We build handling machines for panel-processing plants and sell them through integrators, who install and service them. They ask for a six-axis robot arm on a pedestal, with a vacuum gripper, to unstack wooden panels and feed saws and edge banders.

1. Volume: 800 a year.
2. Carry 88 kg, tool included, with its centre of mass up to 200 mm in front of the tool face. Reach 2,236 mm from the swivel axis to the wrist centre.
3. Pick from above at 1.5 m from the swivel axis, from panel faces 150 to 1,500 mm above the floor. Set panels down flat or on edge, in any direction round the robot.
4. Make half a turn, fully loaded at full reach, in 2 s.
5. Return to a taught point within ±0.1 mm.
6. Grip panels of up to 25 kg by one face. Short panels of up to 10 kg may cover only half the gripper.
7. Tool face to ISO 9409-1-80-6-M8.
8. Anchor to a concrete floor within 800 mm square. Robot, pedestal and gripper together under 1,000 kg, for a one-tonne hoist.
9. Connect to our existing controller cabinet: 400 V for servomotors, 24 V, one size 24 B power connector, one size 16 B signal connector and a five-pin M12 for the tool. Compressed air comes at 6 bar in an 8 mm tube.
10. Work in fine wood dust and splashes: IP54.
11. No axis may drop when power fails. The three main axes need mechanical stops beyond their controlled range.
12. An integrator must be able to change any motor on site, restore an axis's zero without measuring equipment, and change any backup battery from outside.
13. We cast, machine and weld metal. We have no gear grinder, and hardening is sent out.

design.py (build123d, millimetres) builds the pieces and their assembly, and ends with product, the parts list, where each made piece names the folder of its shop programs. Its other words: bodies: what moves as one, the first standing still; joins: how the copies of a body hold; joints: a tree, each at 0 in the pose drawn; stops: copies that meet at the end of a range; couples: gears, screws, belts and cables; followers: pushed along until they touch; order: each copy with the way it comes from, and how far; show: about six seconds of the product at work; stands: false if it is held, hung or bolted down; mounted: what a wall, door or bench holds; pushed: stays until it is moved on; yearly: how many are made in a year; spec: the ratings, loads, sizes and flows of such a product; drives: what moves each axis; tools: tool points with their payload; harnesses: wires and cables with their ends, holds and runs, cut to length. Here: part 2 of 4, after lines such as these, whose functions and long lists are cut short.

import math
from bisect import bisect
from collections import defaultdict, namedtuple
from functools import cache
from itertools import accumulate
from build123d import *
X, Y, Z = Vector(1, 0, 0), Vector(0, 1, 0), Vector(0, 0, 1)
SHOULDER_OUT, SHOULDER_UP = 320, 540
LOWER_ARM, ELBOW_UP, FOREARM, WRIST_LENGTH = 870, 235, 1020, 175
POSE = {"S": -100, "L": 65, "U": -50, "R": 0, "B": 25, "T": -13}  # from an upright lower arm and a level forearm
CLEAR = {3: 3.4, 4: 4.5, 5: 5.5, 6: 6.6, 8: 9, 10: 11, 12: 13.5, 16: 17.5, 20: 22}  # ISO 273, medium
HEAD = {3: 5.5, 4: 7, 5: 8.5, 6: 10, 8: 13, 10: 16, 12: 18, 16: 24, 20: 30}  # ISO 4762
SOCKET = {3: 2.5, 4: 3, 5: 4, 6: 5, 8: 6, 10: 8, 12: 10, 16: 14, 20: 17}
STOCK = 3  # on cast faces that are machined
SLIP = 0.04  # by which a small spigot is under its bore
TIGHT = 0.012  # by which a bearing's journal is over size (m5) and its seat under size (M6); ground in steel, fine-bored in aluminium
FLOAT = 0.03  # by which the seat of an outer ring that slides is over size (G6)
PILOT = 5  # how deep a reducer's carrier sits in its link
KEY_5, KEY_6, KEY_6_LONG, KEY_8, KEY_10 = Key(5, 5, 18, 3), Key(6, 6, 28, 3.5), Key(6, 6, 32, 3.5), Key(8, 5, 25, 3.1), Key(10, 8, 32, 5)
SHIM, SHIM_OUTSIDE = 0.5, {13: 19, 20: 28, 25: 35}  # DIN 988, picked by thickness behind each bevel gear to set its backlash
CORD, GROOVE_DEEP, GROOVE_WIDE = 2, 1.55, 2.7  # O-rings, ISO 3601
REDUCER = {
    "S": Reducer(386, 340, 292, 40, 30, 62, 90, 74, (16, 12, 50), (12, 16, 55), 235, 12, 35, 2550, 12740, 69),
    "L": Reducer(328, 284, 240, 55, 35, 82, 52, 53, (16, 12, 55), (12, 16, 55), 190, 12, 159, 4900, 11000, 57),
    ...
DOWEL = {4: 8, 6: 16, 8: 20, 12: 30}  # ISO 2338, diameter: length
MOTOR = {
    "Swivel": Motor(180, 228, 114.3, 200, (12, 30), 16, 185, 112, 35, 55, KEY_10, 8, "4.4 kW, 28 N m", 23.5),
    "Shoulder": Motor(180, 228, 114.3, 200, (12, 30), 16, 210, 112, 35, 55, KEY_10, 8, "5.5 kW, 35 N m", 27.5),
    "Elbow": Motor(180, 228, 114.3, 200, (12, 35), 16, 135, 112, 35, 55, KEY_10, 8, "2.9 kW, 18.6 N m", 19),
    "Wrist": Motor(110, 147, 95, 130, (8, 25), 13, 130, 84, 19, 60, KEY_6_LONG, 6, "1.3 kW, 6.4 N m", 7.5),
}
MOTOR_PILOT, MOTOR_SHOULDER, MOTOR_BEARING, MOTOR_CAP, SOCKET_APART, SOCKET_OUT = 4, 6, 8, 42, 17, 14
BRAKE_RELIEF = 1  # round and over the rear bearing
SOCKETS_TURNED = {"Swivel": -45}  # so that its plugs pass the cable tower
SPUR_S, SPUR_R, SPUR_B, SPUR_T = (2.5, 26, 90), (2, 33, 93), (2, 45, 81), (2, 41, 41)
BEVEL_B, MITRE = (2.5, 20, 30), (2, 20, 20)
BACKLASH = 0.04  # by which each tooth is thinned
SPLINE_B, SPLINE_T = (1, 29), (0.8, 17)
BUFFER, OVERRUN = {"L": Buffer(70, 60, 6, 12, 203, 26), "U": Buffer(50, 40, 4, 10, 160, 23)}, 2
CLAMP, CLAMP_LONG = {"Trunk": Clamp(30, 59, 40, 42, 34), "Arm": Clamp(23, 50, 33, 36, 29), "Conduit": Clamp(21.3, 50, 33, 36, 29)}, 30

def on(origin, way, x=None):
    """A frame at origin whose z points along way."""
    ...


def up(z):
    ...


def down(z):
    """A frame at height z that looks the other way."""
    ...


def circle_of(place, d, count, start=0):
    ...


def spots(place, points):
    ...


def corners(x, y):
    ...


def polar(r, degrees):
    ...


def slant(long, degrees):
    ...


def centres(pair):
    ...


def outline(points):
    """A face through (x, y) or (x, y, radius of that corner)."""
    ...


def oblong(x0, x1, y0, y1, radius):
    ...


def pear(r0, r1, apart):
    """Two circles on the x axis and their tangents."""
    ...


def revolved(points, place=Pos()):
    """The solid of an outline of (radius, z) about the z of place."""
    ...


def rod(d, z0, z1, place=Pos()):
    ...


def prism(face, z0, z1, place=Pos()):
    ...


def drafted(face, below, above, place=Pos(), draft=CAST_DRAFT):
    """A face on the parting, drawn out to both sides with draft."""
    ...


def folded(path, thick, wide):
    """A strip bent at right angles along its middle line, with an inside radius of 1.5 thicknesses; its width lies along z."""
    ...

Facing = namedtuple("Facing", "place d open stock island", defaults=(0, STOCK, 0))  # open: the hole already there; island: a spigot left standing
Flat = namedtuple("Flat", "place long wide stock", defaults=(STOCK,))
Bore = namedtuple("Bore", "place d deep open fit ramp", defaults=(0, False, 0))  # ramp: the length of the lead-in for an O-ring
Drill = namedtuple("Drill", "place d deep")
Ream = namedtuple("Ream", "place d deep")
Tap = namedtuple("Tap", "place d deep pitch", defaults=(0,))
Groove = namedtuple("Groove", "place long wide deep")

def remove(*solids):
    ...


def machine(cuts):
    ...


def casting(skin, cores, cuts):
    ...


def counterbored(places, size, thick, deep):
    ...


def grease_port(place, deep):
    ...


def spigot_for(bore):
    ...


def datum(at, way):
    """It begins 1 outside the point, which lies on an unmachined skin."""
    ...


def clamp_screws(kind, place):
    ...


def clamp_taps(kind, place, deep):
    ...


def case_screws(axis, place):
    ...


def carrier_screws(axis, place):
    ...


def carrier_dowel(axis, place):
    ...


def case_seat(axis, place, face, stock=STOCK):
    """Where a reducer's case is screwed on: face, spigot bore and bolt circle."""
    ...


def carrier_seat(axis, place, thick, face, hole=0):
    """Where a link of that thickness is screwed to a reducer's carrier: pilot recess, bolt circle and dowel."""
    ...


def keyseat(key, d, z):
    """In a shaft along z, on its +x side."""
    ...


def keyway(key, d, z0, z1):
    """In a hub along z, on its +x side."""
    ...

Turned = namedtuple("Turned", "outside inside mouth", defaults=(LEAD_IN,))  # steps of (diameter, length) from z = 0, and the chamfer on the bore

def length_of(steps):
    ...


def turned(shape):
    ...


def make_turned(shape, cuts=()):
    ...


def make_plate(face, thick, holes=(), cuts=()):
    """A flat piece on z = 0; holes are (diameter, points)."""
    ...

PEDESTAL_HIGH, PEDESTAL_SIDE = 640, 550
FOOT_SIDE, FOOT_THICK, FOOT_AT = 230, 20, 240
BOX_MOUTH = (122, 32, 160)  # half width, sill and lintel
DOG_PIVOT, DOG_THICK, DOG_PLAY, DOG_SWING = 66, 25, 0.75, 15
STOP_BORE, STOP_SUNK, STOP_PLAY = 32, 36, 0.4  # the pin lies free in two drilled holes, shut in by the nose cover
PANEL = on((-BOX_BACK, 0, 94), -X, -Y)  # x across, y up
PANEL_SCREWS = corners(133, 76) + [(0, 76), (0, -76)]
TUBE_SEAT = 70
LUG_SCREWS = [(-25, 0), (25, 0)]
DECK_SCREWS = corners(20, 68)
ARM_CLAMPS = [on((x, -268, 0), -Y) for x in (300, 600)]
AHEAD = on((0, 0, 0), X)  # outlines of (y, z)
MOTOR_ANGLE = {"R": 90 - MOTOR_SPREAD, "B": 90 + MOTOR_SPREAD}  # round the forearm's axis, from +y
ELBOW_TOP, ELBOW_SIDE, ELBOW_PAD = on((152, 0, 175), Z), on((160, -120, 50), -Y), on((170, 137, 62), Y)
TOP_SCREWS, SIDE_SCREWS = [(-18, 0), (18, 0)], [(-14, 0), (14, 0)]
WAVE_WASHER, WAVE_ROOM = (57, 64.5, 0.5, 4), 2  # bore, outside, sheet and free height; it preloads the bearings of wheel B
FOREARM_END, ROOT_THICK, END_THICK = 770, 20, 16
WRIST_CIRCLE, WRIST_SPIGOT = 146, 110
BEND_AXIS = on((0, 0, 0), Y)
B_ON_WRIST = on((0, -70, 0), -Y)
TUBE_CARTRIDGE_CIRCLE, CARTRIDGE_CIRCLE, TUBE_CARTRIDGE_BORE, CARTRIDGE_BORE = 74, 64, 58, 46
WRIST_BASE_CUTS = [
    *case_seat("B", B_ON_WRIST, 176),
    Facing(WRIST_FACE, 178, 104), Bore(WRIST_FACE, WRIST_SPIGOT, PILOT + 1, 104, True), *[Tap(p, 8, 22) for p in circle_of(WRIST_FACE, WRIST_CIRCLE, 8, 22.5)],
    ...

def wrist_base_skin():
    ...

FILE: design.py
@cache
def wrist_base_cores():
    with BuildPart() as core:
        add(revolved([(0, -110), (65, -110), (65, -45), (41, -45), (41, 24, 3), (20, 24), (20, 75), (0, 75)], BEND_AXIS))
        add(revolved([(0, -300), (52, -300), (52, -222), (64, -205, 10), (62, -175, 10), (47, -145), (26, -145), (26, -56), (29.5, -56), (29.5, -25), (0, -25)], AHEAD))
    return [core.part]


def make_wrist_base():
    return casting(wrist_base_skin(), wrist_base_cores(), WRIST_BASE_CUTS)


# ---------------------------------------------------------------- wrist body, its cover and arm: x from the wrist centre to the flange

LAY = centres(SPUR_T)
CASE_OUTLINE, CASE_INSIDE, CASE_FLOOR, CASE_FACE, CASE_ROOM = (74, 58, 108), 50, 71, 92, 47
T_ON_BODY = on((131, 0, 0), X)
BODY_BELL = [(0, 80), (30, 80), (36, 88), (69, 104, 6), (69, 134), (0, 134)]
LAY_SEAT = BEND_AXIS * Pos(LAY, 0, 67)
COVER_SCREWS = [(-57, 0), (-15, 55), (-15, -55), (60, 54), (60, -54), (128, 36), (128, -36)]
COVER_CROWN = [(-STOCK, 0), (2, 0.25), (7, 1.1), (12, 3.6), (16, 9), (18, 17)]  # height, and how far the outline has come in
COVER_GRIP = 8
ARM_PAD = on((111, B_ON_WRIST.position.Y - REDUCER["B"].front + PILOT, 0), -Y)
ARM_SCREWS, ARM_DOWELS = corners(10.5, 39), [(0, 22), (0, -22)]
ARM_DOWEL_SUNK = 17
WRIST_ARM_OUTLINE, WRIST_ARM_END, WRIST_ARM_THICK = (68, 51, 140), 134, 20
WRIST_SEAL, SEAL_MOUTH = (45, 55, 6), 58.5  # in a bore of its own under the support bearing, whose outer ring floats
BODY_PLUGS = [on((LAY, 0, 29), Z), BEND_AXIS * Pos(LAY / 2, 0, CASE_FACE + 15)]
WRIST_BODY_CUTS = [
    Flat(BEND_AXIS * Pos(45, 0, CASE_FACE), 262, 172), *[Tap(p, 5, 14) for p in spots(BEND_AXIS * up(CASE_FACE), COVER_SCREWS)],
    Bore(BEND_AXIS * up(CASE_FLOOR), 62 + FLOAT, CASE_FLOOR - SEAL_MOUTH, 0, True), Bore(BEND_AXIS * up(SEAL_MOUTH), *WRIST_SEAL[1:], 0, True, 1), Bore(BEND_AXIS * up(SEAL_MOUTH), 49, 11),
    Facing(LAY_SEAT, 82, 0, 4), Bore(LAY_SEAT, CARTRIDGE_BORE, 50, 0, True), *[Tap(p, 5, 11) for p in circle_of(LAY_SEAT, CARTRIDGE_CIRCLE, 4, 45)],
    *case_seat("T", T_ON_BODY, 140, 36),
    Flat(ARM_PAD, 66, 126), *[Tap(p, 10, 26) for p in spots(ARM_PAD, ARM_SCREWS)], *[Ream(p, 12, ARM_DOWEL_SUNK) for p in spots(ARM_PAD, ARM_DOWELS)],
    Facing(BODY_PLUGS[0], 18, 0, 16), *grease_port(BODY_PLUGS[0], 12),
]
WRIST_COVER_CUTS = [
    Flat(down(0) * Pos(45, 0, 0), 262, 172), *[Bore(down(0) * Pos(x, 0, 0), 2 * CASE_ROOM, 6) for x in (0, LAY)], *[Bore(down(6) * Pos(x, 0, 0), 24, 4) for x in (0, LAY)],
    *counterbored(spots(up(COVER_CROWN[-1][0]), COVER_SCREWS), 5, COVER_CROWN[-1][0] + STOCK, COVER_CROWN[-1][0] - COVER_GRIP),
    Facing(Pos(LAY / 2, 0, 15), 18), Tap(Pos(LAY / 2, 0, 15), 10, 12, 1),
]
B_ON_ARM = up(PILOT - REDUCER["B"].front)
WRIST_ARM_CUTS = [
    *carrier_seat("B", B_ON_ARM, WRIST_ARM_THICK - PILOT - STOCK, 0), *grease_port(up(WRIST_ARM_THICK), 17),
    *[Drill(p, CLEAR[10], WRIST_ARM_THICK + 1) for p in spots(down(0) * Pos(ARM_PAD.position.X, 0, 0), ARM_SCREWS)],
    *[Ream(p, 12, DOWEL[12] - ARM_DOWEL_SUNK + 1) for p in spots(down(0) * Pos(ARM_PAD.position.X, 0, 0), ARM_DOWELS)],
    datum((ARM_PAD.position.X, 0, WRIST_ARM_THICK), Z), datum((ARM_PAD.position.X - 31, 0, WRIST_ARM_THICK), Z),
]
WRIST_ARM_HOLES = [datum((0, WRIST_ARM_OUTLINE[0], WRIST_ARM_THICK / 2), Y), datum((30, 65, WRIST_ARM_THICK / 2), Y)]


@cache
def wrist_body_skin():
    flank = [(CASE_INSIDE + 2, 80), (CASE_INSIDE, 0), (CASE_INSIDE + 2, -80), (CASE_FACE + 1, -80), (CASE_FACE + STOCK, 0), (CASE_FACE + 1, 80)]
    with BuildPart() as skin:
        add(prism(pear(*CASE_OUTLINE), CASE_INSIDE - 1, CASE_FACE + STOCK + 1, BEND_AXIS))
        add(prism(outline(flank), -100, 200, AHEAD), mode=Mode.INTERSECT)
        neck = prism(pear(28, 36, 14), -31, CASE_INSIDE + 4, BEND_AXIS * Pos(LAY, 0, 0))
        add(neck.fillet(10, neck.edges().group_by(Axis.Y)[0]))
        add(revolved(BODY_BELL, AHEAD))
        add(drafted(oblong(89, 133, ARM_PAD.position.Y - STOCK, -42, 3), 50, 50))
    return skin.part


@cache
def wrist_body_cores():
    with BuildPart() as bell:
        add(revolved([(0, LAY), (24, LAY), (24, 110), (53, 110), (53, 185), (0, 185)], AHEAD))
        add(revolved([(0, -24), (23.5, -24, 8), (23.5, 24), (0, 24)], BEND_AXIS * Pos(LAY, 0, 0)))
    return [bell.part, prism(pear(CASE_ROOM, CASE_ROOM, LAY), CASE_FLOOR, 130, BEND_AXIS)]


def make_wrist_body():
    return casting(wrist_body_skin(), wrist_body_cores(), WRIST_BODY_CUTS)


@cache
def wrist_cover_skin():
    r0, r1, apart = CASE_OUTLINE
    with BuildPart() as skin:
        loft([up(z) * pear(r0 - less, r1 - less, apart).face() for z, less in COVER_CROWN])
    return skin.part


def make_wrist_cover():
    return casting(wrist_cover_skin(), [], WRIST_COVER_CUTS)


def wrist_arm_outline():
    with BuildSketch(mode=Mode.PRIVATE) as face:
        add(pear(*WRIST_ARM_OUTLINE))
        split(bisect_by=Plane.YZ.offset(WRIST_ARM_END), keep=Keep.BOTTOM)
        fillet(face.vertices().group_by(Axis.X)[-1], 10)
    return face.sketch


def make_wrist_arm():
    return make_plate(wrist_arm_outline(), WRIST_ARM_THICK, cuts=WRIST_ARM_CUTS + WRIST_ARM_HOLES)


# ---------------------------------------------------------------- spur gears, shafts and cartridges

Gear = namedtuple("Gear", "module teeth blank key cuts spline", defaults=(None, (), None))
WHEEL_CIRCLE = {"S": 108, "R": 82}
DRIVER_HOLES = [Drill(p, 22, 15) for p in circle_of(Rot(0, 0, MOTOR_ANGLE["R"] - MOTOR_ANGLE["B"]) * down(9), WHEEL_CIRCLE["R"], 6)]  # in wheel B, over the screws of wheel R
MITRE_FRONT, MITRE_BACK, MITRE_BORE = 14, 33.5, 13  # from the apex


def tip(module, teeth):
    return module * (teeth + 2)


def spline_size(spline, share):
    """The diameter that lies so many modules outside the pitch circle."""
    return spline[0] * (spline[1] + 2 * share)


def pinion_of(pair, before, wide, after, motor):
    hub = round(1.5 * motor.shaft / 2 + 1) * 2
    steps = [step for step in ((hub, before), (tip(*pair[:2]), wide), (hub, after)) if step[1]]
    return Gear(*pair[:2], Turned(steps, [(motor.shaft, length_of(steps))]), motor.key)


GEAR = {
    "S pinion": pinion_of(SPUR_S, 26, 24, 0, MOTOR["Swivel"]),
    "R pinion": pinion_of(SPUR_R, 33, 18, 4, MOTOR["Wrist"]),
    "B pinion": pinion_of(SPUR_B, 15, 16, 24, MOTOR["Wrist"]),
    "S wheel": Gear(*SPUR_S[::2], Turned([(tip(*SPUR_S[::2]), 20)], [(90, 20)]), None, [Drill(p, CLEAR[6], 21) for p in circle_of(up(20), WHEEL_CIRCLE["S"], 6)]),
    "R wheel": Gear(*SPUR_R[::2], Turned([(tip(*SPUR_R[::2]), 16)], [(65 - TIGHT, 16)]), None, counterbored(circle_of(up(16), WHEEL_CIRCLE["R"], 6), 5, 16, 5.5)),
    "B wheel": Gear(*SPUR_B[::2], Turned([(50 + TIGHT, 7), (54, 2), (tip(*SPUR_B[::2]), 14), (54, 4), (50 + TIGHT, 7), (46, 88)],
                                         [(38, 80), (spline_size(SPLINE_B, -0.5), 42)], 2), None, DRIVER_HOLES, SPLINE_B),
    "Wrist gear": Gear(*SPUR_T[:2], Turned([(19, 1), (tip(*SPUR_T[:2]), 12), (24, 7)], [(MITRE_BORE, 20)]), KEY_5),
}

CABLE_TUBE = Turned([(80, 5), (TUBE_SEAT + 0.06, 30), (TUBE_SEAT - 0.1, 165)], [(62, 200)], 2.5)
CARTRIDGE_START, CARTRIDGE_INSIDE = MITRE_BACK + SHIM, [(32 - TIGHT, 9), (28, 23), (32 - TIGHT, 9)]
# The hollow pinion shaft of B holds shaft T in a needle bearing HK1512 (seat N6) and a sealed 6902, which takes its thrust. The tube is
# pressed in behind the 6902 and holds 220 N m, of 26 at the peak. At the elbow both shafts float in splines.
TUBE_START, SHAFT_START, PINION_SHAFT_START = 209, 177, CARTRIDGE_START + 1
B_PINION_SHAFT = Turned([(25 + TIGHT, 117), (30, 2), (44, 47)], [(20.98, 12), (16, 113), (24, 4), (28 - TIGHT, 7), (30, 30)])
THRUST_FRONT, THRUST_BACK = (PINION_SHAFT_START + length_of(B_PINION_SHAFT.inside[:k]) for k in (3, 4))  # from the wrist centre
TUBE_LONG, CLIP_GROOVE = FOREARM - THRUST_BACK - TUBE_START, (14.3, 1.1)
B_TUBE = Turned([(tip(*SPLINE_B), 40), (26.4, 10), (32, TUBE_LONG - 81), (30.04, 31)], [(22, TUBE_LONG - 4), (24, 4)])
# Free over 650 mm, shaft T whirls at over 6,000 rpm; it runs to 3,700
T_SHAFT = Turned([(tip(*SPLINE_T), 22), (11.5, 10), (16, FOREARM - THRUST_BACK - CLIP_GROOVE[1] - SHAFT_START - 35), (15, 3),
                  CLIP_GROOVE, (15 + TIGHT, THRUST_BACK - THRUST_FRONT), CLIP_GROOVE, (15, THRUST_FRONT - CLIP_GROOVE[1] - CARTRIDGE_START), (MITRE_BORE + TIGHT, MITRE_BACK - MITRE_FRONT)], None)
# End screws clamp each gear, its shim and the bearing's inner ring against the collar. At T's peak a key bears 67 MPa.
CROSS_START, KEY_FROM_END, PINION_KEY = MITRE_FRONT + 0.5, 10, 25
CROSS_SHAFT = Turned([(MITRE_BORE + TIGHT, 20), (15 + TIGHT, 8.5), (18, 23), (15 + TIGHT, 8.5), (MITRE_BORE + TIGHT, 20)], None)
CROSS_KEYS, T_SHAFT_KEY = (KEY_FROM_END, length_of(CROSS_SHAFT.outside) - KEY_FROM_END), length_of(T_SHAFT.outside) - KEY_FROM_END
TUBE_CARTRIDGE = Turned([(88, 10), (TUBE_CARTRIDGE_BORE - SLIP, 69)], [(47 - TIGHT, 12), (41, 55), (47 - TIGHT, 12)])
SUPPORT_SPIGOT = [(CARTRIDGE_BORE - SLIP, 1.8), (CARTRIDGE_BORE - 2 * GROOVE_DEEP, GROOVE_WIDE), (CARTRIDGE_BORE - SLIP, 1.5)]
SUPPORT_CARTRIDGE = Turned([*SUPPORT_SPIGOT, (80, 8), (WRIST_SEAL[0], 11), (40 + TIGHT, 12), (37.5, 1.85), (40, 2.15)], CARTRIDGE_INSIDE)
LAY_CARTRIDGE = Turned([(CARTRIDGE_BORE - SLIP, 33), (80, 8)], CARTRIDGE_INSIDE)
FLANGE_THICK, TOOL_CIRCLE, FLANGE_TURN = 17, 80, 15  # tool face to ISO 9409-1-80-6-M8, with its 8 mm pin
TOOL_FLANGE = Turned([(100, FLANGE_THICK)], [(REDUCER["T"].carrier, PILOT), (0, 6), (50, 6)])
T_ON_FLANGE = Rot(0, 0, FLANGE_TURN) * up(PILOT - REDUCER["T"].front)
STOP_PIN = Turned([(STOP_BORE - STOP_PLAY, STOP_SUNK + DOG_THICK + 1)], None)

STOP_PIN_CUTS = [Tap(up(length_of(STOP_PIN.outside)), 8, 14)]  # to draw it out
B_PINION_SHAFT_CUTS = [keyseat(KEY_8, 25, PINION_KEY)]
T_SHAFT_CUTS = [keyseat(KEY_5, MITRE_BORE, T_SHAFT_KEY), Tap(up(length_of(T_SHAFT.outside)), 4, 12)]
CROSS_SHAFT_CUTS = [*[keyseat(KEY_5, MITRE_BORE, z) for z in CROSS_KEYS], *[Tap(p, 4, 12) for p in (down(0), up(length_of(CROSS_SHAFT.outside)))]]
TUBE_CARTRIDGE_CUTS = [Drill(p, CLEAR[5], 11) for p in circle_of(down(0), TUBE_CARTRIDGE_CIRCLE, 4, 45)]
SUPPORT_CARTRIDGE_CUTS = counterbored(circle_of(up(14), CARTRIDGE_CIRCLE, 4, 45), 5, 8, 5)
LAY_CARTRIDGE_CUTS = counterbored(circle_of(up(41), CARTRIDGE_CIRCLE, 4, 45), 5, 8, 5)
TOOL_FLANGE_CUTS = [
    *counterbored(carrier_screws("T", Rot(0, 0, FLANGE_TURN) * up(FLANGE_THICK)), 6, FLANGE_THICK - PILOT, 6.5), Ream(carrier_dowel("T", T_ON_FLANGE) * down(0), 4, 4.5),
    *[Tap(p, 8, FLANGE_THICK - PILOT + 3) for p in circle_of(up(FLANGE_THICK), TOOL_CIRCLE, 6)], Ream(Pos(*polar(TOOL_CIRCLE / 2, 90), FLANGE_THICK), 8, 8),
]
TOOL_FLANGE_HOLES = [datum((0, -TOOL_FLANGE.outside[0][0] / 2, 10), -Y)]


def flank(module, teeth, radius, thinned=BACKLASH):
    """Half the angle that an involute tooth of 20 degrees takes at that radius."""
    pitch = module * teeth / 2
    base = pitch * math.cos(math.radians(20))
    involute = lambda r: math.tan(a := math.acos(min(1, base / r))) - a
    return (math.pi * module / 2 - thinned) / (2 * pitch) + involute(pitch) - involute(radius)


def tooth_gaps(module, teeth, z0, z1):
    radii = [module * (teeth / 2 + share) for share in (-1.25, -0.8, 0.1, 1.1)]
    side = [polar(r, 180 / teeth - math.degrees(flank(module, teeth, r))) for r in radii]
    with BuildSketch(mode=Mode.PRIVATE) as gap:
        with BuildLine():
            Polyline((side[0][0], 0), *side[:2])
            ThreePointArc(*side[1:])
            Line(side[3], (radii[3] + 1, 0))
            mirror(about=Plane.XZ)
        make_face()
    one = prism(gap.sketch, z0, z1)
    return [Rot(0, 0, 360 * (n + 0.5) / teeth) * one for n in range(teeth)]


def spline_bore(spline):
    """The section of a splined hole."""
    teeth = spline[1]
    radii = [spline_size(spline, share) / 2 for share in (-0.55, 0.3, 1.2)]
    flanks = [[polar(r, 360 * n / teeth + side * math.degrees(flank(*spline, r, 0))) for r in radii[::-side]] for n in range(teeth) for side in (-1, 1)]
    with BuildSketch(mode=Mode.PRIVATE) as hole:
        with BuildLine():
            for points, following in zip(flanks, flanks[1:] + flanks[:1]):
                ThreePointArc(*points)
                Line(points[-1], following[0])
        make_face()
    return hole.sketch


def make_splined(shape, spline, cuts=()):
    """A shaft whose first step is splined."""
    with BuildPart() as shaft:
        add(make_turned(shape, cuts))
        add(tooth_gaps(*spline, 0, shape.outside[0][1]), mode=Mode.SUBTRACT, clean=False)
    return shaft.part


def make_spur(name):
    module, teeth, blank, key, cuts, spline = GEAR[name]
    long, k = length_of(blank.outside), [d for d, _ in blank.outside].index(tip(module, teeth))
    with BuildPart() as gear:
        add(turned(blank))
        add(tooth_gaps(module, teeth, length_of(blank.outside[:k]), length_of(blank.outside[: k + 1])), mode=Mode.SUBTRACT, clean=False)
        if key:
            remove(keyway(key, round(blank.inside[-1][0]), 0, long))
        if spline:
            remove(prism(spline_bore(spline), 0, long))
        if cuts:
            machine(cuts)
    return gear.part


def make_s_pinion():
    return make_spur("S pinion")


def make_s_wheel():
    return make_spur("S wheel")


def make_r_pinion():
    return make_spur("R pinion")


def make_r_wheel():
    return make_spur("R wheel")


def make_b_pinion():
    return make_spur("B pinion")


def make_b_wheel():
    return make_spur("B wheel")


def make_wrist_gear():
    return make_spur("Wrist gear")


def make_cable_tube():
    return make_turned(CABLE_TUBE)


def make_b_tube():
    return make_splined(B_TUBE, SPLINE_B)


def make_b_pinion_shaft():
    return make_turned(B_PINION_SHAFT, B_PINION_SHAFT_CUTS)


def make_t_shaft():
    return make_splined(T_SHAFT, SPLINE_T, T_SHAFT_CUTS)


def make_cross_shaft():
    return make_turned(CROSS_SHAFT, CROSS_SHAFT_CUTS)


def make_tube_cartridge():
    return make_turned(TUBE_CARTRIDGE, TUBE_CARTRIDGE_CUTS)


def make_support_cartridge():
    return make_turned(SUPPORT_CARTRIDGE, SUPPORT_CARTRIDGE_CUTS)


def make_lay_cartridge():
    return make_turned(LAY_CARTRIDGE, LAY_CARTRIDGE_CUTS)


def make_tool_flange():
    return make_turned(TOOL_FLANGE, TOOL_FLANGE_CUTS + TOOL_FLANGE_HOLES)


def make_stop_pin():
    return make_turned(STOP_PIN, STOP_PIN_CUTS)


# ---------------------------------------------------------------- connector plate, board and cable brackets

PANEL_SIZE, PANEL_THICK, GASKET_THICK = (286, 172), 4, 1
PLATE = PANEL * up(GASKET_THICK)
Housing = namedtuple("Housing", "at window screws")  # bulkhead housings, sizes 24 B and 16 B
HOUSING = {"Main socket": Housing((-92, 2), (35, 112), corners(16, 65)), "Signal socket": Housing((-32, 2), (35, 82), corners(16, 51.5))}
USER_SOCKET_AT, AIR_INLET_AT, BATTERY_AT, BATTERY_SCREWS = (12, -40), (42, -40), (88, -38), [(-24, 0), (24, 0)]
BOARD_AT, BOARD_SIZE, BOARD_SCREWS, BOARD_THICK, SPACER = (56, 26), (116, 70), corners(53, 30), 1.6, 12
EARTH_STUD_AT, NUT_HIGH, LUG_THICK, BATTERY_BODY = (-62, -50), 5.2, 1, (32, 58)
BRACKET_THICK = 6
# The cable tower carries the trunk's upper grip 480 mm over its bend in the base, and its gland shuts the base against water and dust
TOWER_FOOT, TOWER_BORE, TOWER_WALL, TOWER_HIGH = (45, 82), 64, 3, 250
GLAND_LONG, GLAND_LIP = 26, 4
SHOULDER_BRACKET = [(-42, -18, 8), (60, -18, 8), (140, 95, 8), (80, 143, 8), (-42, 18, 8)]
SHOULDER_CLAMP = Pos(97, 103, BRACKET_THICK) * Rot(0, 0, 50)
ELBOW_BRACKET = [(28, BRACKET_THICK / 2), (-52, BRACKET_THICK / 2), (-52, 118), (-205, 118)], 50
ELBOW_STRIP = ELBOW_SIDE * Rot(90, 0, 0)
ELBOW_CLAMP = on((-165, ELBOW_BRACKET[0][-1][1] + BRACKET_THICK / 2, 0), Y, -Z)
GUARD_THICK = 2
GUARD = [(-32, -30), (-32, GUARD_THICK / 2), (32, GUARD_THICK / 2), (32, -30)], 330
GUARD_STRIP = ARM_CLAMPS[0] * on((150, 0, CLAMP["Arm"].high), X)
AIR_BRACKET, AIR_UNIT_AT, AIR_OUTLET, AIR_UNIT_SCREWS = (-32, 223, 38), 90, 29, [(0, -28), (0, 28)]
AIR_CLAMP = Pos(205, 0, 0) * down(0)
HOSE_BRACKET = [(BRACKET_THICK / 2, 56), (BRACKET_THICK / 2, 102), (48, 102)], 80
HOSE_STRIP = on((FOREARM_END - END_THICK, 0, 0), Y, -X)
HOSE_CLAMP = on((30, HOSE_BRACKET[0][-1][1] + BRACKET_THICK / 2, 0), Y, -X)
ELBOW_HOLES = [(CLEAR[8], [on((x, BRACKET_THICK, 0), Y) for x, _ in SIDE_SCREWS])]
GUARD_HOLES = [(CLEAR[6], [on((x, GUARD_THICK, z), Y) for x, z in corners(CLAMP["Arm"].apart / 2, 150)])]
HOSE_HOLES = [(CLEAR[8], [on((BRACKET_THICK, *polar(WRIST_CIRCLE / 2, a)), X) for a in (22.5, -22.5)]), (131, [on((BRACKET_THICK, 0, 0), X)])]
SHOULDER_TAPS, ELBOW_TAPS = (clamp_taps("Arm", p, BRACKET_THICK + 2) for p in (SHOULDER_CLAMP, ELBOW_CLAMP))
AIR_TAPS, HOSE_TAPS = (clamp_taps("Conduit", p, BRACKET_THICK + 2) for p in (AIR_CLAMP, HOSE_CLAMP))


def make_bracket(path, wide, holes, cuts, thick=BRACKET_THICK):
    with BuildPart() as bracket:
        add(folded(path, thick, wide))
        machine([Bore(p, d, thick) for d, places in holes for p in places] + cuts)
    return bracket.part


def panel_outline():
    return oblong(-PANEL_SIZE[0] / 2, PANEL_SIZE[0] / 2, -PANEL_SIZE[1] / 2, PANEL_SIZE[1] / 2, 8)


PLATE_CUTS = [Tap(p, 4, PANEL_THICK + 2) for at, screws in (*[(h.at, h.screws) for h in HOUSING.values()], (BATTERY_AT, BATTERY_SCREWS)) for p in spots(Pos(*at, PANEL_THICK), screws)]


def make_connector_plate():
    holes = [(CLEAR[6], [*PANEL_SCREWS, EARTH_STUD_AT]), (16.2, [USER_SOCKET_AT, AIR_INLET_AT]), (BATTERY_BODY[0] + 0.5, [BATTERY_AT]),
             (CLEAR[3], [(BOARD_AT[0] + x, BOARD_AT[1] + y) for x, y in BOARD_SCREWS])]
    with BuildPart() as plate:
        add(make_plate(panel_outline(), PANEL_THICK, holes, PLATE_CUTS))
        with BuildSketch():
            for at, window, _ in HOUSING.values():
                with Locations(at):
                    RectangleRounded(*window, 3)
        extrude(amount=PANEL_THICK, mode=Mode.SUBTRACT)
    return plate.part


def make_panel_gasket():
    half, sill, lintel = BOX_MOUTH
    with BuildPart() as gasket:
        add(make_plate(panel_outline(), GASKET_THICK, [(CLEAR[6], PANEL_SCREWS)]))
        extrude(oblong(-half, half, sill - PANEL.position.Z, lintel - PANEL.position.Z, 3), GASKET_THICK, mode=Mode.SUBTRACT)
    return gasket.part


def make_encoder_board():
    return make_plate(oblong(-BOARD_SIZE[0] / 2, BOARD_SIZE[0] / 2, -BOARD_SIZE[1] / 2, BOARD_SIZE[1] / 2, 2), BOARD_THICK, [(3.2, BOARD_SCREWS)])


def make_tower_foot():
    x, y = TOWER_FOOT
    return make_plate(oblong(-x, x, -y, y, 10), BRACKET_THICK, [(CLEAR[8], DECK_SCREWS), (TOWER_BORE, [(0, 0)])])


def make_tower_tube():
    return make_ring(TOWER_BORE, TOWER_BORE + 2 * TOWER_WALL, TOWER_HIGH)


def make_shoulder_bracket():
    return make_plate(outline(SHOULDER_BRACKET), BRACKET_THICK, [(CLEAR[8], LUG_SCREWS)], SHOULDER_TAPS)


def make_elbow_bracket():
    return make_bracket(*ELBOW_BRACKET, ELBOW_HOLES, ELBOW_TAPS)


def make_cable_guard():
    return make_bracket(*GUARD, GUARD_HOLES, [], GUARD_THICK)


def make_air_bracket():
    back, front, half = AIR_BRACKET
    return make_plate(oblong(back, front, -half, half, 8), BRACKET_THICK, [(CLEAR[8], TOP_SCREWS), (44, [(AIR_UNIT_AT + AIR_OUTLET + 5, 0)])], air_bracket_cuts())


def air_bracket_cuts():
    return AIR_TAPS + [Tap(p, 6, BRACKET_THICK + 2) for p in spots(Pos(AIR_UNIT_AT, 0, 0) * down(0), AIR_UNIT_SCREWS)]


def make_hose_bracket():
    return make_bracket(*HOSE_BRACKET, HOSE_HOLES, HOSE_TAPS)


# ---------------------------------------------------------------- gripper: z up from the tool flange's face, x along the beam

TOOL_PLATE, TOOL_PLATE_THICK, BEAM_OUT = (75, -370, 62), 20, -340  # half width, far end, near end
BEAM_SIDE, BEAM_LONG, SLOT_APART = 60, 800, 15  # T-slot profile 60 x 60, slot 8
SLOT = [(4.1, 1), (4.1, -2.2), (8.2, -2.2), (8.2, -4.6), (3.8, -9), (-3.8, -9), (-8.2, -4.6), (-8.2, -2.2), (-4.1, -2.2), (-4.1, 1)]
BEAM_BORE, BEAM_PORT = 26, 6.8
BEAM_SCREWS = corners(50, SLOT_APART)
PAD_AT, PAD_SIZE, PAD_THICK, MAT_THICK = 238, (325, 100), 20, 10
HANGER_AT, HANGER_SIZE, HANGER_THICK, POST_AT, POST_LONG = 125, (40, 100), 10, 40, 95
HANGER_POST = Turned([(20, POST_LONG)], None)
EYE_AT, GAUGE_AT, EJECTOR_AT = 210, (-48, -235), 30
GAUGE_SCREWS, EJECTOR_SCREWS = [(0, -33), (0, 33)], [(0, -SLOT_APART), (0, SLOT_APART)]
TOOL_CLAMP = on((-TOOL_PLATE[0], -130, TOOL_PLATE_THICK / 2), -X, -Z)
# Each cell of the foam draws through an orifice of its own, so an uncovered one leaks only 3 l/min
CELL, CELL_COLUMNS, CELL_ROW, WAY_ROW = (44, 36), range(-130, 131, 52), 22, 18
ORIFICE, ORIFICE_THICK = 0.7, 0.5
ORIFICES = [(x, y) for x in CELL_COLUMNS for y in (-WAY_ROW, WAY_ROW)]
TOOL_PLATE_CUTS = [
    Bore(up(TOOL_PLATE_THICK), 100 + 2 * SLIP, 3, 0, True), *[Drill(p, CLEAR[8], TOOL_PLATE_THICK - 2) for p in circle_of(up(TOOL_PLATE_THICK - 3), TOOL_CIRCLE, 6)],
    Ream(Pos(0, -TOOL_CIRCLE / 2, TOOL_PLATE_THICK - 3), 8, 13),
    *[Drill(p, CLEAR[6], TOOL_PLATE_THICK + 1) for p in spots(Pos(0, BEAM_OUT, TOOL_PLATE_THICK), BEAM_SCREWS)],
    *[Tap(p, 6, 14) for p in spots(Pos(*GAUGE_AT, TOOL_PLATE_THICK), GAUGE_SCREWS)], *clamp_taps("Conduit", TOOL_CLAMP, 14),
]
HANGER_POST_CUTS = [Tap(p, 8, 18) for p in (down(0), up(POST_LONG))]
SUCTION_PLATE_CUTS = [
    *[Groove(down(0) * Pos(0, y, 0), 286, 16, 5) for y in (-WAY_ROW, WAY_ROW)], Groove(down(0) * Rot(0, 0, 90), 52, 16, 5),  # vacuum ways
    *counterbored(spots(down(0), corners(HANGER_AT, POST_AT)), 8, PAD_THICK, 9), Tap(down(0) * up(-5), 12, PAD_THICK - 2, 1.5),
]


def make_tool_plate():
    half, far, near = TOOL_PLATE
    return make_plate(outline([(-half, far, 8), (half, far, 8), (half, near, 40), (-half, near, 40)]), TOOL_PLATE_THICK, cuts=TOOL_PLATE_CUTS)


def beam_section():
    with BuildSketch(mode=Mode.PRIVATE) as profile:
        RectangleRounded(BEAM_SIDE, BEAM_SIDE, 2)
        add([Rot(0, 0, a) * Pos(x, BEAM_SIDE / 2) * outline(SLOT).face() for a in range(0, 360, 90) for x in (-SLOT_APART, SLOT_APART)], mode=Mode.SUBTRACT)
        Circle(BEAM_BORE / 2, mode=Mode.SUBTRACT)
        with Locations(*corners(SLOT_APART, SLOT_APART)):
            Circle(BEAM_PORT / 2, mode=Mode.SUBTRACT)
    return profile.sketch


def make_beam():
    with BuildPart() as beam:
        extrude(beam_section(), BEAM_LONG / 2, both=True)
    return beam.part


def make_hanger():
    x, y = HANGER_SIZE[0] / 2, HANGER_SIZE[1] / 2
    return make_plate(oblong(-x, x, -y, y, 5), HANGER_THICK, cuts=hanger_cuts())


def hanger_cuts():
    return [Drill(Pos(0, side * y, HANGER_THICK), CLEAR[size], HANGER_THICK + 1) for size, y in ((6, SLOT_APART), (8, POST_AT)) for side in (1, -1)]


def make_hanger_post():
    return make_turned(HANGER_POST, HANGER_POST_CUTS)


def pad_outline():
    return oblong(-PAD_SIZE[0] / 2, PAD_SIZE[0] / 2, -PAD_SIZE[1] / 2, PAD_SIZE[1] / 2, 6)


def make_suction_plate():
    return make_plate(pad_outline(), PAD_THICK, cuts=SUCTION_PLATE_CUTS)


def make_orifice_plate():
    return make_plate(pad_outline(), ORIFICE_THICK, [(ORIFICE, ORIFICES)])


def make_foam_mat():
    with BuildPart() as mat:
        with BuildSketch():
            add(pad_outline())
            with Locations(*[(x, y) for x in CELL_COLUMNS for y in (-CELL_ROW, CELL_ROW)]):
                RectangleRounded(*CELL, 4, mode=Mode.SUBTRACT)
        extrude(amount=MAT_THICK)
    return mat.part


# ---------------------------------------------------------------- bought: reducers

PINS, RUN = 30, 0.05
WHEEL_SEAT = {"S": (-59, 124, 12, 90, 5, 6), "R": (-44, 96, 11, 65, 9, 5)}  # z, flange, its thickness, pilot, its length, screw
BEVEL_SEAT = {"B": (-17, 20, 29.5, KEY_6, 6), "T": (-15, MITRE_BORE, 19.5, KEY_5, 4)}  # z, journal, its length, key, end screw
FACE_RING = {"S": 84, "L": 60, "U": 60, "R": 60, "B": 60, "T": 40}


def tube(inside, outside, z0, z1):
    return revolved([(inside / 2, z0), (outside / 2, z0), (outside / 2, z1), (inside / 2, z1)])


def face_groove(bore, z):
    return tube(bore + CORD - GROOVE_WIDE, bore + CORD + GROOVE_WIDE, z - GROOVE_DEEP, z)


def layers(unit):
    """From the back: where the planet gears, the carrier's rear flange, the discs and its front flange begin."""
    sunk = any(unit is REDUCER[axis] for axis in BEVEL_SEAT)  # room for a bevel gear's hub
    return [-unit.back + share * (unit.back + unit.front) for share in ((0.13, 0.23, 0.36, 0.66) if sunk else (0.01, 0.13, 0.3, 0.66))]


def crank_circle(unit):
    """The radius on which cranks and posts stand, and the room to each side of it."""
    inner, outer = unit.input / 2 + 0.5, 0.42 * unit.carrier
    return (inner + outer) / 2, (outer - inner) / 2


def carrier_holes(axis):
    unit = REDUCER[axis]
    return [Tap(p, unit.carrier_screws[1], round(0.28 * (unit.back + unit.front))) for p in carrier_screws(axis, up(unit.front))]


def input_holes(axis):
    if axis in WHEEL_SEAT:
        z, _, thick, _, _, size = WHEEL_SEAT[axis]
        return [Tap(p, size, thick) for p in circle_of(down(z), WHEEL_CIRCLE[axis], 6)]
    if axis in BEVEL_SEAT:
        z, _, long, _, size = BEVEL_SEAT[axis]
        return [Tap(down(z - long), size, 3 * size)]
    return []

def make_reducer_case(axis):
    unit = REDUCER[axis]
    _, _, ring0, ring1 = layers(unit)
    bore, spigot, flange, end = unit.carrier / 2 + RUN, spigot_for(unit.spigot) / 2, unit.flange / 2, unit.front - PILOT - 2
    with BuildPart() as case:
        add(revolved([(bore, -unit.back), (spigot - 1, -unit.back), (spigot, 1 - unit.back), (spigot, 0), (flange, 0), (flange, unit.thick - 1), (flange - 1, unit.thick), (spigot - 2, unit.thick),
                      (spigot - 2, end), (bore, end), (bore, ring1 - RUN), (0.45 * unit.carrier, ring1 - RUN), (0.45 * unit.carrier, ring0 + RUN), (bore, ring0 + RUN)]))
        add([rod(0.04 * unit.carrier, ring0 + 1, ring1 - 1, p) for p in circle_of(Pos(), 0.9 * unit.carrier, PINS, 6)])
        remove(tube(unit.spigot - 2 * GROOVE_DEEP, unit.flange, -6 - GROOVE_WIDE / 2, -6 + GROOVE_WIDE / 2))
        machine([Bore(p, CLEAR[unit.case_screws[1]], unit.thick) for p in case_screws(axis, up(unit.thick))])
    return case.part


def make_reducer_carrier(axis):
    unit = REDUCER[axis]
    _, rear, ring0, ring1 = layers(unit)
    at, room = crank_circle(unit)
    r, bore = spigot_for(unit.carrier) / 2, max(unit.input / 2 + RUN, unit.bore / 2)
    with BuildPart() as carrier:
        add(tube(2 * bore, 2 * r, rear, ring0))
        add([rod(1.1 * room, ring0, ring1, p) for p in circle_of(Pos(), 2 * at, 3, 60)])
        add(revolved([(unit.bore / 2, ring1), (r, ring1), (r, unit.front - 1), (r - 1, unit.front), (unit.bore / 2, unit.front)]))
        remove(face_groove(FACE_RING[axis], unit.front))
        machine([*[Bore(p, 0.8 * room, ring0 - rear) for p in circle_of(up(ring0), 2 * at, 3)], *[Bore(*hole[:3]) for hole in carrier_holes(axis)],
                 Bore(carrier_dowel(axis, Pos()), unit.dowel, DOWEL[unit.dowel] / 2)])
    return carrier.part


def make_reducer_gears(axis):
    """Three crankshafts with their planet gears, and the two lobed discs; they ride with the carrier"""
    unit = REDUCER[axis]
    planets, rear, ring0, ring1 = layers(unit)
    at, room = crank_circle(unit)
    thick, lobes = (ring1 - ring0 - 3) / 2, PINS - 1
    with BuildPart() as gears:
        for z, turn in ((ring0 + 1, 0), (ring0 + 2 + thick, 180)):
            with BuildSketch(Plane.XY.offset(z)):
                Circle(0.428 * unit.carrier)
                with PolarLocations(0.443 * unit.carrier, lobes, turn):
                    Circle(0.033 * unit.carrier, mode=Mode.SUBTRACT)
                Circle(unit.input / 2 + 4, mode=Mode.SUBTRACT)
                with PolarLocations(at, 3, 60):
                    Circle(0.55 * room + 1.5, mode=Mode.SUBTRACT)
            extrude(amount=thick)
        for p in circle_of(Pos(), 2 * at, 3):
            add(revolved([(0, planets), (room, planets), (room, rear - 0.5), (0.4 * room, rear - 0.5), (0.4 * room, ring1), (0, ring1)], p))
    return gears.part


def make_reducer_input(axis):
    unit = REDUCER[axis]
    _, _, ring0, ring1 = layers(unit)
    r = unit.input / 2
    collar = [(r, ring0 + RUN), (r + 2.5, ring0 + RUN), (r + 2.5, ring1 - RUN)]
    with BuildPart() as shaft:
        if axis in WHEEL_SEAT:
            z, flange, thick, pilot, long, _ = WHEEL_SEAT[axis]
            bore, seat = unit.bore / 2, (pilot - SLIP) / 2
            add(revolved([(bore, z), (seat - 2.5, z), (seat - 2.5, z - long), (seat, z - long), (seat, z), (flange / 2, z), (flange / 2, z + thick), (r, z + thick), *collar, (bore, ring1 - RUN)]))
        else:
            z, journal, long, key, _ = BEVEL_SEAT[axis]
            add(revolved([(0, z - long), ((journal + TIGHT) / 2, z - long), ((journal + TIGHT) / 2, z), (r, z), *collar, (0, ring1 - RUN)]))
            machine([keyseat(key, journal, z - long / 2)])
        machine([Bore(*hole[:3]) for hole in input_holes(axis)])
    return shaft.part


def make_input_gear():
    """The input gear of reducers L and U, in the frame of the motor on whose shaft it sits, without its teeth"""
    motor = MOTOR["Shoulder"]
    with BuildPart() as gear:
        add(tube(CLEAR[8], REDUCER["L"].input, MOTOR_SHOULDER, motor.reach + 12))
        remove(rod(motor.shaft, 0, motor.reach + 1), keyway(motor.key, motor.shaft, 0, motor.reach + 1))
    return gear.part


# ---------------------------------------------------------------- bought: servomotors


def motor_sockets(kind):
    """The mouths of the M23 power socket and the M12 encoder socket."""
    motor = MOTOR[kind]
    return [Rot(0, 0, SOCKETS_TURNED.get(kind, 0)) * on((motor.cap / 2 + SOCKET_OUT, y, -motor.body - MOTOR_CAP / 2), X) for y in (SOCKET_APART, -SOCKET_APART)]


def motor_inside(motor):
    """Radii of rotor and housing bore, and where the stack begins and ends"""
    return 0.25 * motor.side, 0.43 * motor.side, -0.66 * motor.body, -motor.thick - 6


def motor_bearings(motor):
    return -motor.thick, 10 - motor.body - MOTOR_BEARING


def make_motor_housing(kind):
    motor = MOTOR[kind]
    _, bore, _, _ = motor_inside(motor)
    end = -motor.body - MOTOR_CAP
    with BuildPart() as housing:
        with BuildSketch():
            Rectangle(motor.side, motor.side)
            Circle(motor.corner / 2, mode=Mode.INTERSECT)
            with PolarLocations(motor.circle / 2, 4, 45):
                Circle(CLEAR[motor.screw[0]] / 2, mode=Mode.SUBTRACT)
        extrude(amount=-motor.thick)
        for z0, z1, less in ((motor.thick, 0.7 * motor.body, 5), (0.7 * motor.body, motor.body, 3)):
            with BuildSketch(Plane.XY.offset(-z0)) as frame:
                RegularPolygon(motor.side / 2 - less, 8, major_radius=False, rotation=22.5)
                fillet(frame.vertices(), 8)
            extrude(amount=z0 - z1)
        add(revolved([(0, end), (motor.cap / 2, end, 5), (motor.cap / 2, -motor.body), (0, -motor.body)]))
        add(prism(oblong(0, motor.cap / 2 + 1, -32, 32, 4), end + 6, -motor.body, Rot(0, 0, SOCKETS_TURNED.get(kind, 0))))
        add(rod(spigot_for(motor.pilot), 0, MOTOR_PILOT))
        for mouth, d in zip(motor_sockets(kind), (23, 12)):
            add(rod(d, -SOCKET_OUT, 0, mouth))
        journal = motor.shaft / 2 + 3 + RUN
        remove(revolved([(0, MOTOR_PILOT), (journal, MOTOR_PILOT), (journal, -motor.thick), (bore, -motor.thick), (bore, 10 - motor.body), (journal, 10 - motor.body), (journal, -motor.body),
                         (motor.cap / 2 - 8, -motor.body), (motor.cap / 2 - 8, end + 8), (0, end + 8)]), face_groove(round(motor.pilot + 5, -1), 0))
        remove(*[rod(motor.shaft + 28, z, z + MOTOR_BEARING) for z in motor_bearings(motor)])
    return housing.part


def make_motor_rotor(kind):
    motor = MOTOR[kind]
    r, _, z0, z1 = motor_inside(motor)
    shaft, journal, front, back = motor.shaft / 2, motor.shaft / 2 + 3, -motor.thick - RUN, 10 - motor.body + RUN
    with BuildPart() as rotor:
        add(revolved([(0, motor.reach), (shaft - 1, motor.reach), (shaft, motor.reach - 1), (shaft, MOTOR_SHOULDER), (journal, MOTOR_SHOULDER), (journal, front), (journal + 3, front), (journal + 3, z1),
                      (r, z1), (r, z0), (journal + 3, z0), (journal + 3, back), (journal, back), (journal, -motor.body), (5, -motor.body), (5, -motor.body - 22), (0, -motor.body - 22)]))
        machine([keyseat(motor.key, motor.shaft, motor.reach - 19), Bore(up(motor.reach), motor.end_screw, 22)])
    return rotor.part


def make_motor_stator(kind):
    r, bore, z0, z1 = motor_inside(MOTOR[kind])
    return make_ring(2 * r + 1.5, 2 * bore, z1 - z0, z0)


def make_motor_brake(kind):
    motor = MOTOR[kind]
    seat = 10 - motor.body
    with BuildPart() as brake:
        add(make_ring(motor.shaft + 13, 0.78 * motor.side, 0.22 * motor.body, seat))
        remove(rod(motor.shaft + 28 + 2 * BRAKE_RELIEF, seat, seat + BRAKE_RELIEF))
    return brake.part


def make_motor_bearing(kind):
    return make_ring(MOTOR[kind].shaft + 6 + SLIP, MOTOR[kind].shaft + 28 - SLIP, MOTOR_BEARING - SLIP, SLIP / 2)


def make_motor_encoder(kind):
    return make_ring(11, 58, 26, -MOTOR[kind].body - 26)


# ---------------------------------------------------------------- bought: bevel gears, bearings, seals and small parts

Bevel = namedtuple("Bevel", "module teeth mate wide front back hub bore key")  # front and back are measured from the apex
BEVEL = {
    "B bevel pinion": Bevel(*BEVEL_B, 11, 29.6, 72.5, 40, 25, KEY_8),
    "B bevel wheel": Bevel(BEVEL_B[0], BEVEL_B[2], BEVEL_B[1], 11, 23, 52.5, 40, 20, KEY_6),
    "Mitre gear": Bevel(*MITRE, 8, MITRE_FRONT, MITRE_BACK, 24, MITRE_BORE, KEY_5),
}
BEVEL_SET_SCREW = Tap(on((0, 20, 60), Y), 6, 8)
COUPLING, COUPLING_SET_SCREW = (34, 25, 89), Tap(on((0, 17, 42), Y), 6, 8)  # diameter, and its ends along the motor's shaft
BEARING = {"6002": (15, 32, 9), "6005": (25, 47, 12), "6810": (50, 65, 7), "6902": (15, 28, 7), "6908": (40, 62, 12)}
CIRCLIP = {15: (14.3, 1, 2.2), 40: (37.5, 1.75, 4.4)}  # DIN 471: groove, thickness, width
END_WASHER, CAPTIVE_WASHER = {4: (18, 2), 6: (26, 2), 8: (45, 3)}, {8: (15, 1.6), 10: (18, 2)}


def make_ring(inside, outside, thick, z=0):
    with BuildPart() as ring:
        with BuildSketch(Plane.XY.offset(z)):
            Circle(outside / 2)
            Circle(inside / 2, mode=Mode.SUBTRACT)
        extrude(amount=thick)
    return ring.part


def make_bevel(name):
    module, teeth, mate, wide, front, back, hub, bore, key = BEVEL[name]
    cone = math.atan2(teeth, mate)
    pitch, virtual = module * teeth / 2, teeth / math.cos(cone)
    toe = 1 - wide * math.sin(cone) / pitch
    heel = lambda h: (pitch + h * module * math.cos(cone), module * mate / 2 - h * module * math.sin(cone))
    shrunk = lambda p: (p[0] * toe, p[1] * toe)
    gap = []
    for side, heights in ((1, (-1.25, -0.6, 0, 0.6, 1.2)), (-1, (1.2, 0.6, 0, -0.6, -1.25))):
        for h in heights:
            r, z = heel(h)
            gap.append(Vector(*polar(r, side * (180 / teeth - math.degrees(flank(module, virtual, module * (virtual / 2 + h)) / math.cos(cone) - 0.03 / pitch))), z))
    middle = sum(gap, Vector()) / len(gap)
    way = middle.normalized()
    ends = [Wire.make_polygon([p * (share * middle.length / p.dot(way)) for p in gap]) for share in (toe - 0.08, 1.08)]
    one = Solid.make_loft(ends, ruled=True)
    inner = shrunk(heel(-1.6))
    with BuildPart() as gear:
        add(revolved([(bore / 2, front), (inner[0] - 2, front), inner, shrunk(heel(1)), heel(1), heel(-2.2), (hub / 2, heel(-2.2)[1] + 1), (hub / 2, back), (bore / 2, back)]))
        add([Rot(0, 0, 360 * (n + 0.5) / teeth) * one for n in range(teeth)], mode=Mode.SUBTRACT, clean=False)
        remove(keyway(key, bore, 0, back))
        if name == "B bevel pinion":
            machine([Bore(*BEVEL_SET_SCREW[:3])])
    return gear.part


def make_coupling():
    d, z0, z1 = COUPLING
    motor, bore = MOTOR["Wrist"], spline_size(SPLINE_T, -0.5) / 2
    with BuildPart() as coupling:
        add(revolved([(bore, z0), (d / 2, z0), (d / 2, z1), (bore + 3, z1), (bore, z1 - 3)]))
        remove(rod(motor.shaft, 0, motor.reach + 1), keyway(motor.key, motor.shaft, 0, motor.reach + 1), prism(spline_bore(SPLINE_T), motor.reach, z1))
        machine([Bore(*COUPLING_SET_SCREW[:3])])
    return coupling.part


def make_bearing_ring(name, outer):
    """The inner ring carries the row of balls"""
    bore, outside, wide = BEARING[name]
    middle, ball = (bore + outside) / 4, (outside - bore) * 0.14
    with BuildPart() as ring:
        add(tube(2 * middle + 1.2 * ball, outside, 0, wide) if outer else tube(bore, 2 * middle - 1.2 * ball, 0, wide))
        with Locations(up(wide / 2)):
            Torus(middle, ball + 0.03 * outer, mode=Mode.SUBTRACT if outer else Mode.ADD)
    return ring.part


NEEDLE_BEARING_BORE = 15  # shaft diameter, inside the needles
NEEDLE_BEARING_OD = 21  # outside diameter, once pressed in
NEEDLE_BEARING_L = 12  # width
NEEDLE_BEARING_NEEDLE = 2  # needle diameter
NEEDLE_BEARING_N = 20  # needles
NEEDLE_BEARING_WALL = 1.0  # cup wall


def make_needle_bearing_cup():
    with BuildPart() as cup:
        Cylinder(NEEDLE_BEARING_OD / 2, NEEDLE_BEARING_L)
        fillet(cup.edges().filter_by(GeomType.CIRCLE), 0.8 * NEEDLE_BEARING_WALL)  # drawn and rolled over
        Cylinder(NEEDLE_BEARING_OD / 2 - NEEDLE_BEARING_WALL, NEEDLE_BEARING_L - 2 * NEEDLE_BEARING_WALL, mode=Mode.SUBTRACT)
        Cylinder(NEEDLE_BEARING_BORE / 2 + 0.2 * NEEDLE_BEARING_NEEDLE, NEEDLE_BEARING_L, mode=Mode.SUBTRACT)  # the lips keep the cage in
    return Pos(0, 0, NEEDLE_BEARING_L / 2) * cup.part


def make_needle_bearing_needles():
    middle, room = (NEEDLE_BEARING_BORE + NEEDLE_BEARING_NEEDLE) / 2, NEEDLE_BEARING_L - 2 * NEEDLE_BEARING_WALL
    with BuildPart() as needles:
        Cylinder(middle + 0.25 * NEEDLE_BEARING_NEEDLE, room - 0.2)  # the cage
        Cylinder(middle - 0.2 * NEEDLE_BEARING_NEEDLE, room, mode=Mode.SUBTRACT)
        with PolarLocations(middle, NEEDLE_BEARING_N):
            Cylinder(NEEDLE_BEARING_NEEDLE / 2 - 0.01, room - 0.4 * NEEDLE_BEARING_NEEDLE - 0.6)
    return Pos(0, 0, NEEDLE_BEARING_L / 2) * needles.part


def make_wave_washer():
    bore, outside, thick, _ = WAVE_WASHER
    wave = (WAVE_ROOM + 0.2 - thick) / 2
    edges = [Edge.make_spline([(*polar(d / 2, a), wave + polar(wave, 3 * a)[0]) for a in range(0, 360, 10)], periodic=True) for d in (bore, outside)]
    with BuildPart() as washer:
        extrude(Face.make_surface_from_curves(*edges), thick, dir=Z)
    return washer.part


def make_lip_seal(bore, outside, wide):
    r, lip = outside / 2, bore / 2 - 0.2
    with BuildPart() as seal:
        add(revolved([(lip + 1, 0), (r, 0), (r, wide), (r - 2, wide), (r - 2, 2), (lip + 2.5, 2), (lip + 2.5, wide - 1), (lip + 1, wide - 1), (lip, wide - 2.5), (lip + 1, 2)]))
    return seal.part


def make_o_ring(bore):
    with BuildPart() as ring:
        Torus((bore + CORD) / 2, CORD / 2)
    return ring.part


def make_spigot_ring(bore):
    """An O-ring as it lies stretched in its groove."""
    return make_o_ring(bore - 2 * GROOVE_DEEP)


def make_screw(size, length):
    r, head = size / 2, HEAD[size] / 2
    with BuildPart() as screw:
        add(revolved([(0, -length), (r - 0.5, -length), (r, 0.5 - length), (r, 0), (head, 0), (head, 0.9 * size), (head - 0.1 * size, size), (0, size)]))
        with BuildSketch(Plane.XY.offset(size)):
            RegularPolygon(SOCKET[size] / 2, 6, major_radius=False)
        extrude(amount=-0.55 * size, mode=Mode.SUBTRACT)
    return screw.part


def make_washer_screw(size, length):
    """A screw with a captive washer, for joints that bear on aluminium; z = 0 under the washer."""
    d, thick = CAPTIVE_WASHER[size]
    with BuildPart() as screw:
        add([up(thick) * make_screw(size, length), rod(d, 0, thick)])
    return screw.part


def make_socketed(profile, key, top):
    with BuildPart() as piece:
        add(revolved(profile))
        with BuildSketch(Plane.XY.offset(top)):
            RegularPolygon(key / 2, 6, major_radius=False)
        extrude(amount=-key, mode=Mode.SUBTRACT)
    return piece.part


def make_set_screw():
    return make_socketed([(0, 0), (3, 0), (3, -5), (2, -6), (0, -6)], 3, 0)


def make_grease_plug():
    return make_socketed([(0, 3), (6.5, 3), (7, 2.5), (7, 0), (5, 0), (5, -7.3), (4.3, -8), (0, -8)], 5, 3)


def make_dowel(d):
    return make_turned(Turned([(d, DOWEL[d])], None))


def make_diamond_pin(d):
    """Its lower half is pressed in. Four flats at 35 degrees leave two narrow lands on its head, which locates along x and gives over 0.1 each way along y."""
    long, head, land = DOWEL[d], d - SLIP, d / 8
    ridge = land / 2 + slant(head / 2, 35)
    with BuildPart() as pin:
        add(turned(Turned([(d + TIGHT, long / 2), (head, long / 2)], None)))
        with BuildSketch(Plane.XY.offset(long / 2)):
            Circle(d)
            add(outline([(0, ridge), (slant(ridge, 55), 0), (0, -ridge), (-slant(ridge, 55), 0)]), mode=Mode.SUBTRACT)
        extrude(amount=long / 2, mode=Mode.SUBTRACT)
    return pin.part


def make_key(key):
    """As it lies in its seat: z = 0 on the shaft's surface."""
    with BuildPart() as piece:
        with BuildSketch(Plane.XY.offset(-key.sunk)):
            SlotOverall(key.long, key.wide)
        extrude(amount=key.high)
    return piece.part


def make_shim(d):
    return make_ring(d + 0.1, SHIM_OUTSIDE[d], SHIM)


def make_circlip(d):
    groove, thick, wide = CIRCLIP[d]
    with BuildPart() as clip:
        with BuildSketch():
            with Locations((0, 0.2 * wide)):
                Circle(groove / 2 + 0.8 * wide)
            with Locations((0, -groove / 2 - 0.6 * wide)):
                RectangleRounded(4.4 * wide, 1.8 * wide, 0.5 * wide)
                Rectangle(1.4 * wide, 4 * wide, mode=Mode.SUBTRACT)
            Circle(groove / 2, mode=Mode.SUBTRACT)
        extrude(amount=thick)
    return clip.part


def make_buffer(axis):
    """A polyurethane body, bonded to a stud and a steel strike plate."""
    d, long, plate, stud, _, _ = BUFFER[axis]
    with BuildPart() as buffer:
        add(revolved([(0, -stud), (stud / 2, -stud), (stud / 2, 0), (d / 2, 0), (d / 2, long), (d / 2 - 1, long), (d / 2 - 1, long + plate), (0, long + plate)]))
    return buffer.part


def make_trunk_gland():
    r, seat = CLAMP["Trunk"].bore / 2, TOWER_BORE / 2 + 0.2
    with BuildPart() as gland:
        add(revolved([(r + 2, -GLAND_LONG), (seat - 1, -GLAND_LONG), (seat, 3 - GLAND_LONG), (seat, 0), (seat + TOWER_WALL, 0), (seat + TOWER_WALL, GLAND_LIP), (r + 2, GLAND_LIP), (r, 0), (r, 5 - GLAND_LONG)]))
    return gland.part


def make_grease_nipple():
    """With its dust cap on."""
    return make_hexagon(17, 5, [(0, -8), (5, -8), (5, 5), (14, 5), (14, 18, 4), (0, 18)])


def make_hexagon(flats, high, profile=None, bore=0):
    with BuildPart() as piece:
        with BuildSketch():
            RegularPolygon(flats / 2, 6, major_radius=False)
        extrude(amount=high)
        if profile:
            add(revolved(profile))
        if bore:
            Hole(bore / 2)
    return piece.part


def make_anchor():
    """What stands above the floor: stud, washer and nut."""
    return make_hexagon(24, 16, [(0, -FOOT_THICK), (8, -FOOT_THICK), (8, 0), (15, 0), (15, 3), (8, 3), (8, 33), (7, 34), (0, 34)])


def make_spacer():
    return make_hexagon(5.5, SPACER, bore=3)


def make_bulkhead(out, bore):
    return make_hexagon(20, 5, [(0, out), (7, out), (7, 4), (8, 1), (8, -18), (0, -18)], bore)


def make_pad_fitting():
    return make_hexagon(17, 8, [(0, -9), (6, -9), (6, 0), (7.5, 8), (7.5, 22), (0, 22)], 6)


def make_heavy_socket(name):
    _, (_, long), screws = HOUSING[name]
    half = long / 2
    with BuildPart() as socket:
        add(make_plate(oblong(-22, 22, -half - 15, half + 15, 5), 4, [(CLEAR[4], screws)]))
        add(prism(oblong(-21, 21, -half - 4, half + 4, 5), 4, 28))
        add(prism(oblong(-17, 17, 1 - half, half - 1, 3), -12, 0))
        remove(prism(oblong(-17, 17, -half, half, 3), 14, 28))
        add([rod(7, -26, 26, on((0, y, 18), X)) for y in (15 - half, half - 15)])
    return socket.part


def make_battery():
    """A panel holder; its cap unscrews from outside, so the cell is changed with the controller on."""
    d, long = BATTERY_BODY
    with BuildPart() as pack:
        add(make_plate(oblong(-29, 29, -20, 20, 6), 4, [(CLEAR[4], BATTERY_SCREWS)]))
        add(revolved([(0, -long), (d / 2, -long), (d / 2, 14, 2), (0, 14)]))
        machine([Groove(up(14), 22, 2.5, 3)])
    return pack.part


def make_cable_clamp(kind):
    bore, wide, _, high, grip = CLAMP[kind]
    r, end = bore / 2, CLAMP_LONG / 2
    with BuildPart() as clamp:
        add(make_plate(oblong(-end, end, -wide / 2, wide / 2, 4), high, cuts=counterbored(clamp_screws(kind, up(high)), 6, high, high - grip)))
        remove(revolved([(0, -end), (r + 2, -end), (r, 5 - end), (r, end - 5), (r + 2, end), (0, end)], on((0, 0, high / 2), X)))
    return clamp.part


def make_air_unit():
    with BuildPart() as unit:
        add(make_plate(oblong(-22, 22, -36, 36, 4), 6, [(CLEAR[6], AIR_UNIT_SCREWS)]))
        add(prism(oblong(-36, 36, -20, 20, 5), 6, 48))
        add(revolved([(0, 48), (14, 48), (14, 54), (16, 54), (16, 72, 3), (0, 72)]))
        add([port for y in (-10, 10) for port in (rod(14, -46, 0, on((0, y, 30), X)), rod(12, 0, 6, Pos(AIR_OUTLET, y)))])
    return unit.part


def make_ejector():
    """Its back lies on z = 0, y is up; supply from below, a vacuum port to each side."""
    with BuildPart() as unit:
        add(make_plate(oblong(-24, 24, -85, 30, 4), 42, cuts=counterbored(spots(up(42), EJECTOR_SCREWS), 6, 42, 32)))
        add([rod(14, 0, 10, on((x, -85, 22), -Y)) for x in (-11, 11)])
        add(rod(14, -34, 34, on((0, -55, 22), X)))
        add(revolved([(0, 0), (10, 0), (10, 22, 2), (0, 22)], on((0, 30, 22), Y)))
    return unit.part


def make_gauge():
    with BuildPart() as gauge:
        add(make_plate(oblong(-14, 14, -40, 40, 4), 5, [(CLEAR[6], GAUGE_SCREWS)]))
        add(rod(16, 5, 20))
        add(revolved([(0, -12), (26, -12, 2), (26, 12), (23, 12), (23, 10), (0, 10)], on((0, 0, 40), -X)))
    return gauge.part


def make_slot_nut():
    with BuildPart() as nut:
        add(prism(outline([(6.8, -2.2), (6.8, -4.4), (3.4, -7.8), (-3.4, -7.8), (-6.8, -4.4), (-6.8, -2.2)]), -9, 9, AHEAD))
        Hole(3)
    return nut.part


def make_eye_bolt():
    with BuildPart() as eye:
        add(revolved([(0, -8), (3, -8), (3, 0), (10, 0), (10, 3), (6, 7), (0, 7)]))
        with Locations(on((0, 0, 20), Y)):
            Torus(14, 4.5)
    return eye.part



BASE = up(PEDESTAL_HIGH) * Rot(0, 0, -90)
TURRET = BASE * Rot(0, 0, POSE["S"])
ARM = TURRET * Pos(SHOULDER_OUT, 0, SHOULDER_UP) * Rot(0, POSE["L"] - 90, 0)
ELBOW = ARM * Pos(LOWER_ARM, 0, 0) * Rot(0, 90 - POSE["U"], 0) * up(ELBOW_UP)
FORE = ELBOW * Rot(POSE["R"], 0, 0)
WRIST = FORE * Pos(FOREARM, 0, 0)
HAND = WRIST * Rot(0, -POSE["B"], 0)
TOOL = HAND * on((WRIST_LENGTH, 0, 0), X, -Z) * Rot(0, 0, POSE["T"])
GRIPPER = TOOL * down(0)

# ---------------------------------------------------------------- assembly, in its order

PLACES, BODIES, JOINS, JOINTS, COUPLES, ORDER = defaultdict(list), defaultdict(list), [], [], [], []
MOTORS, CLAMPS = {}, {}  # copy and frame of each, for the drives and the harness


def point(place, *at):
    return [round(v, 3) for v in (place * Pos(*at) if at else place).position]
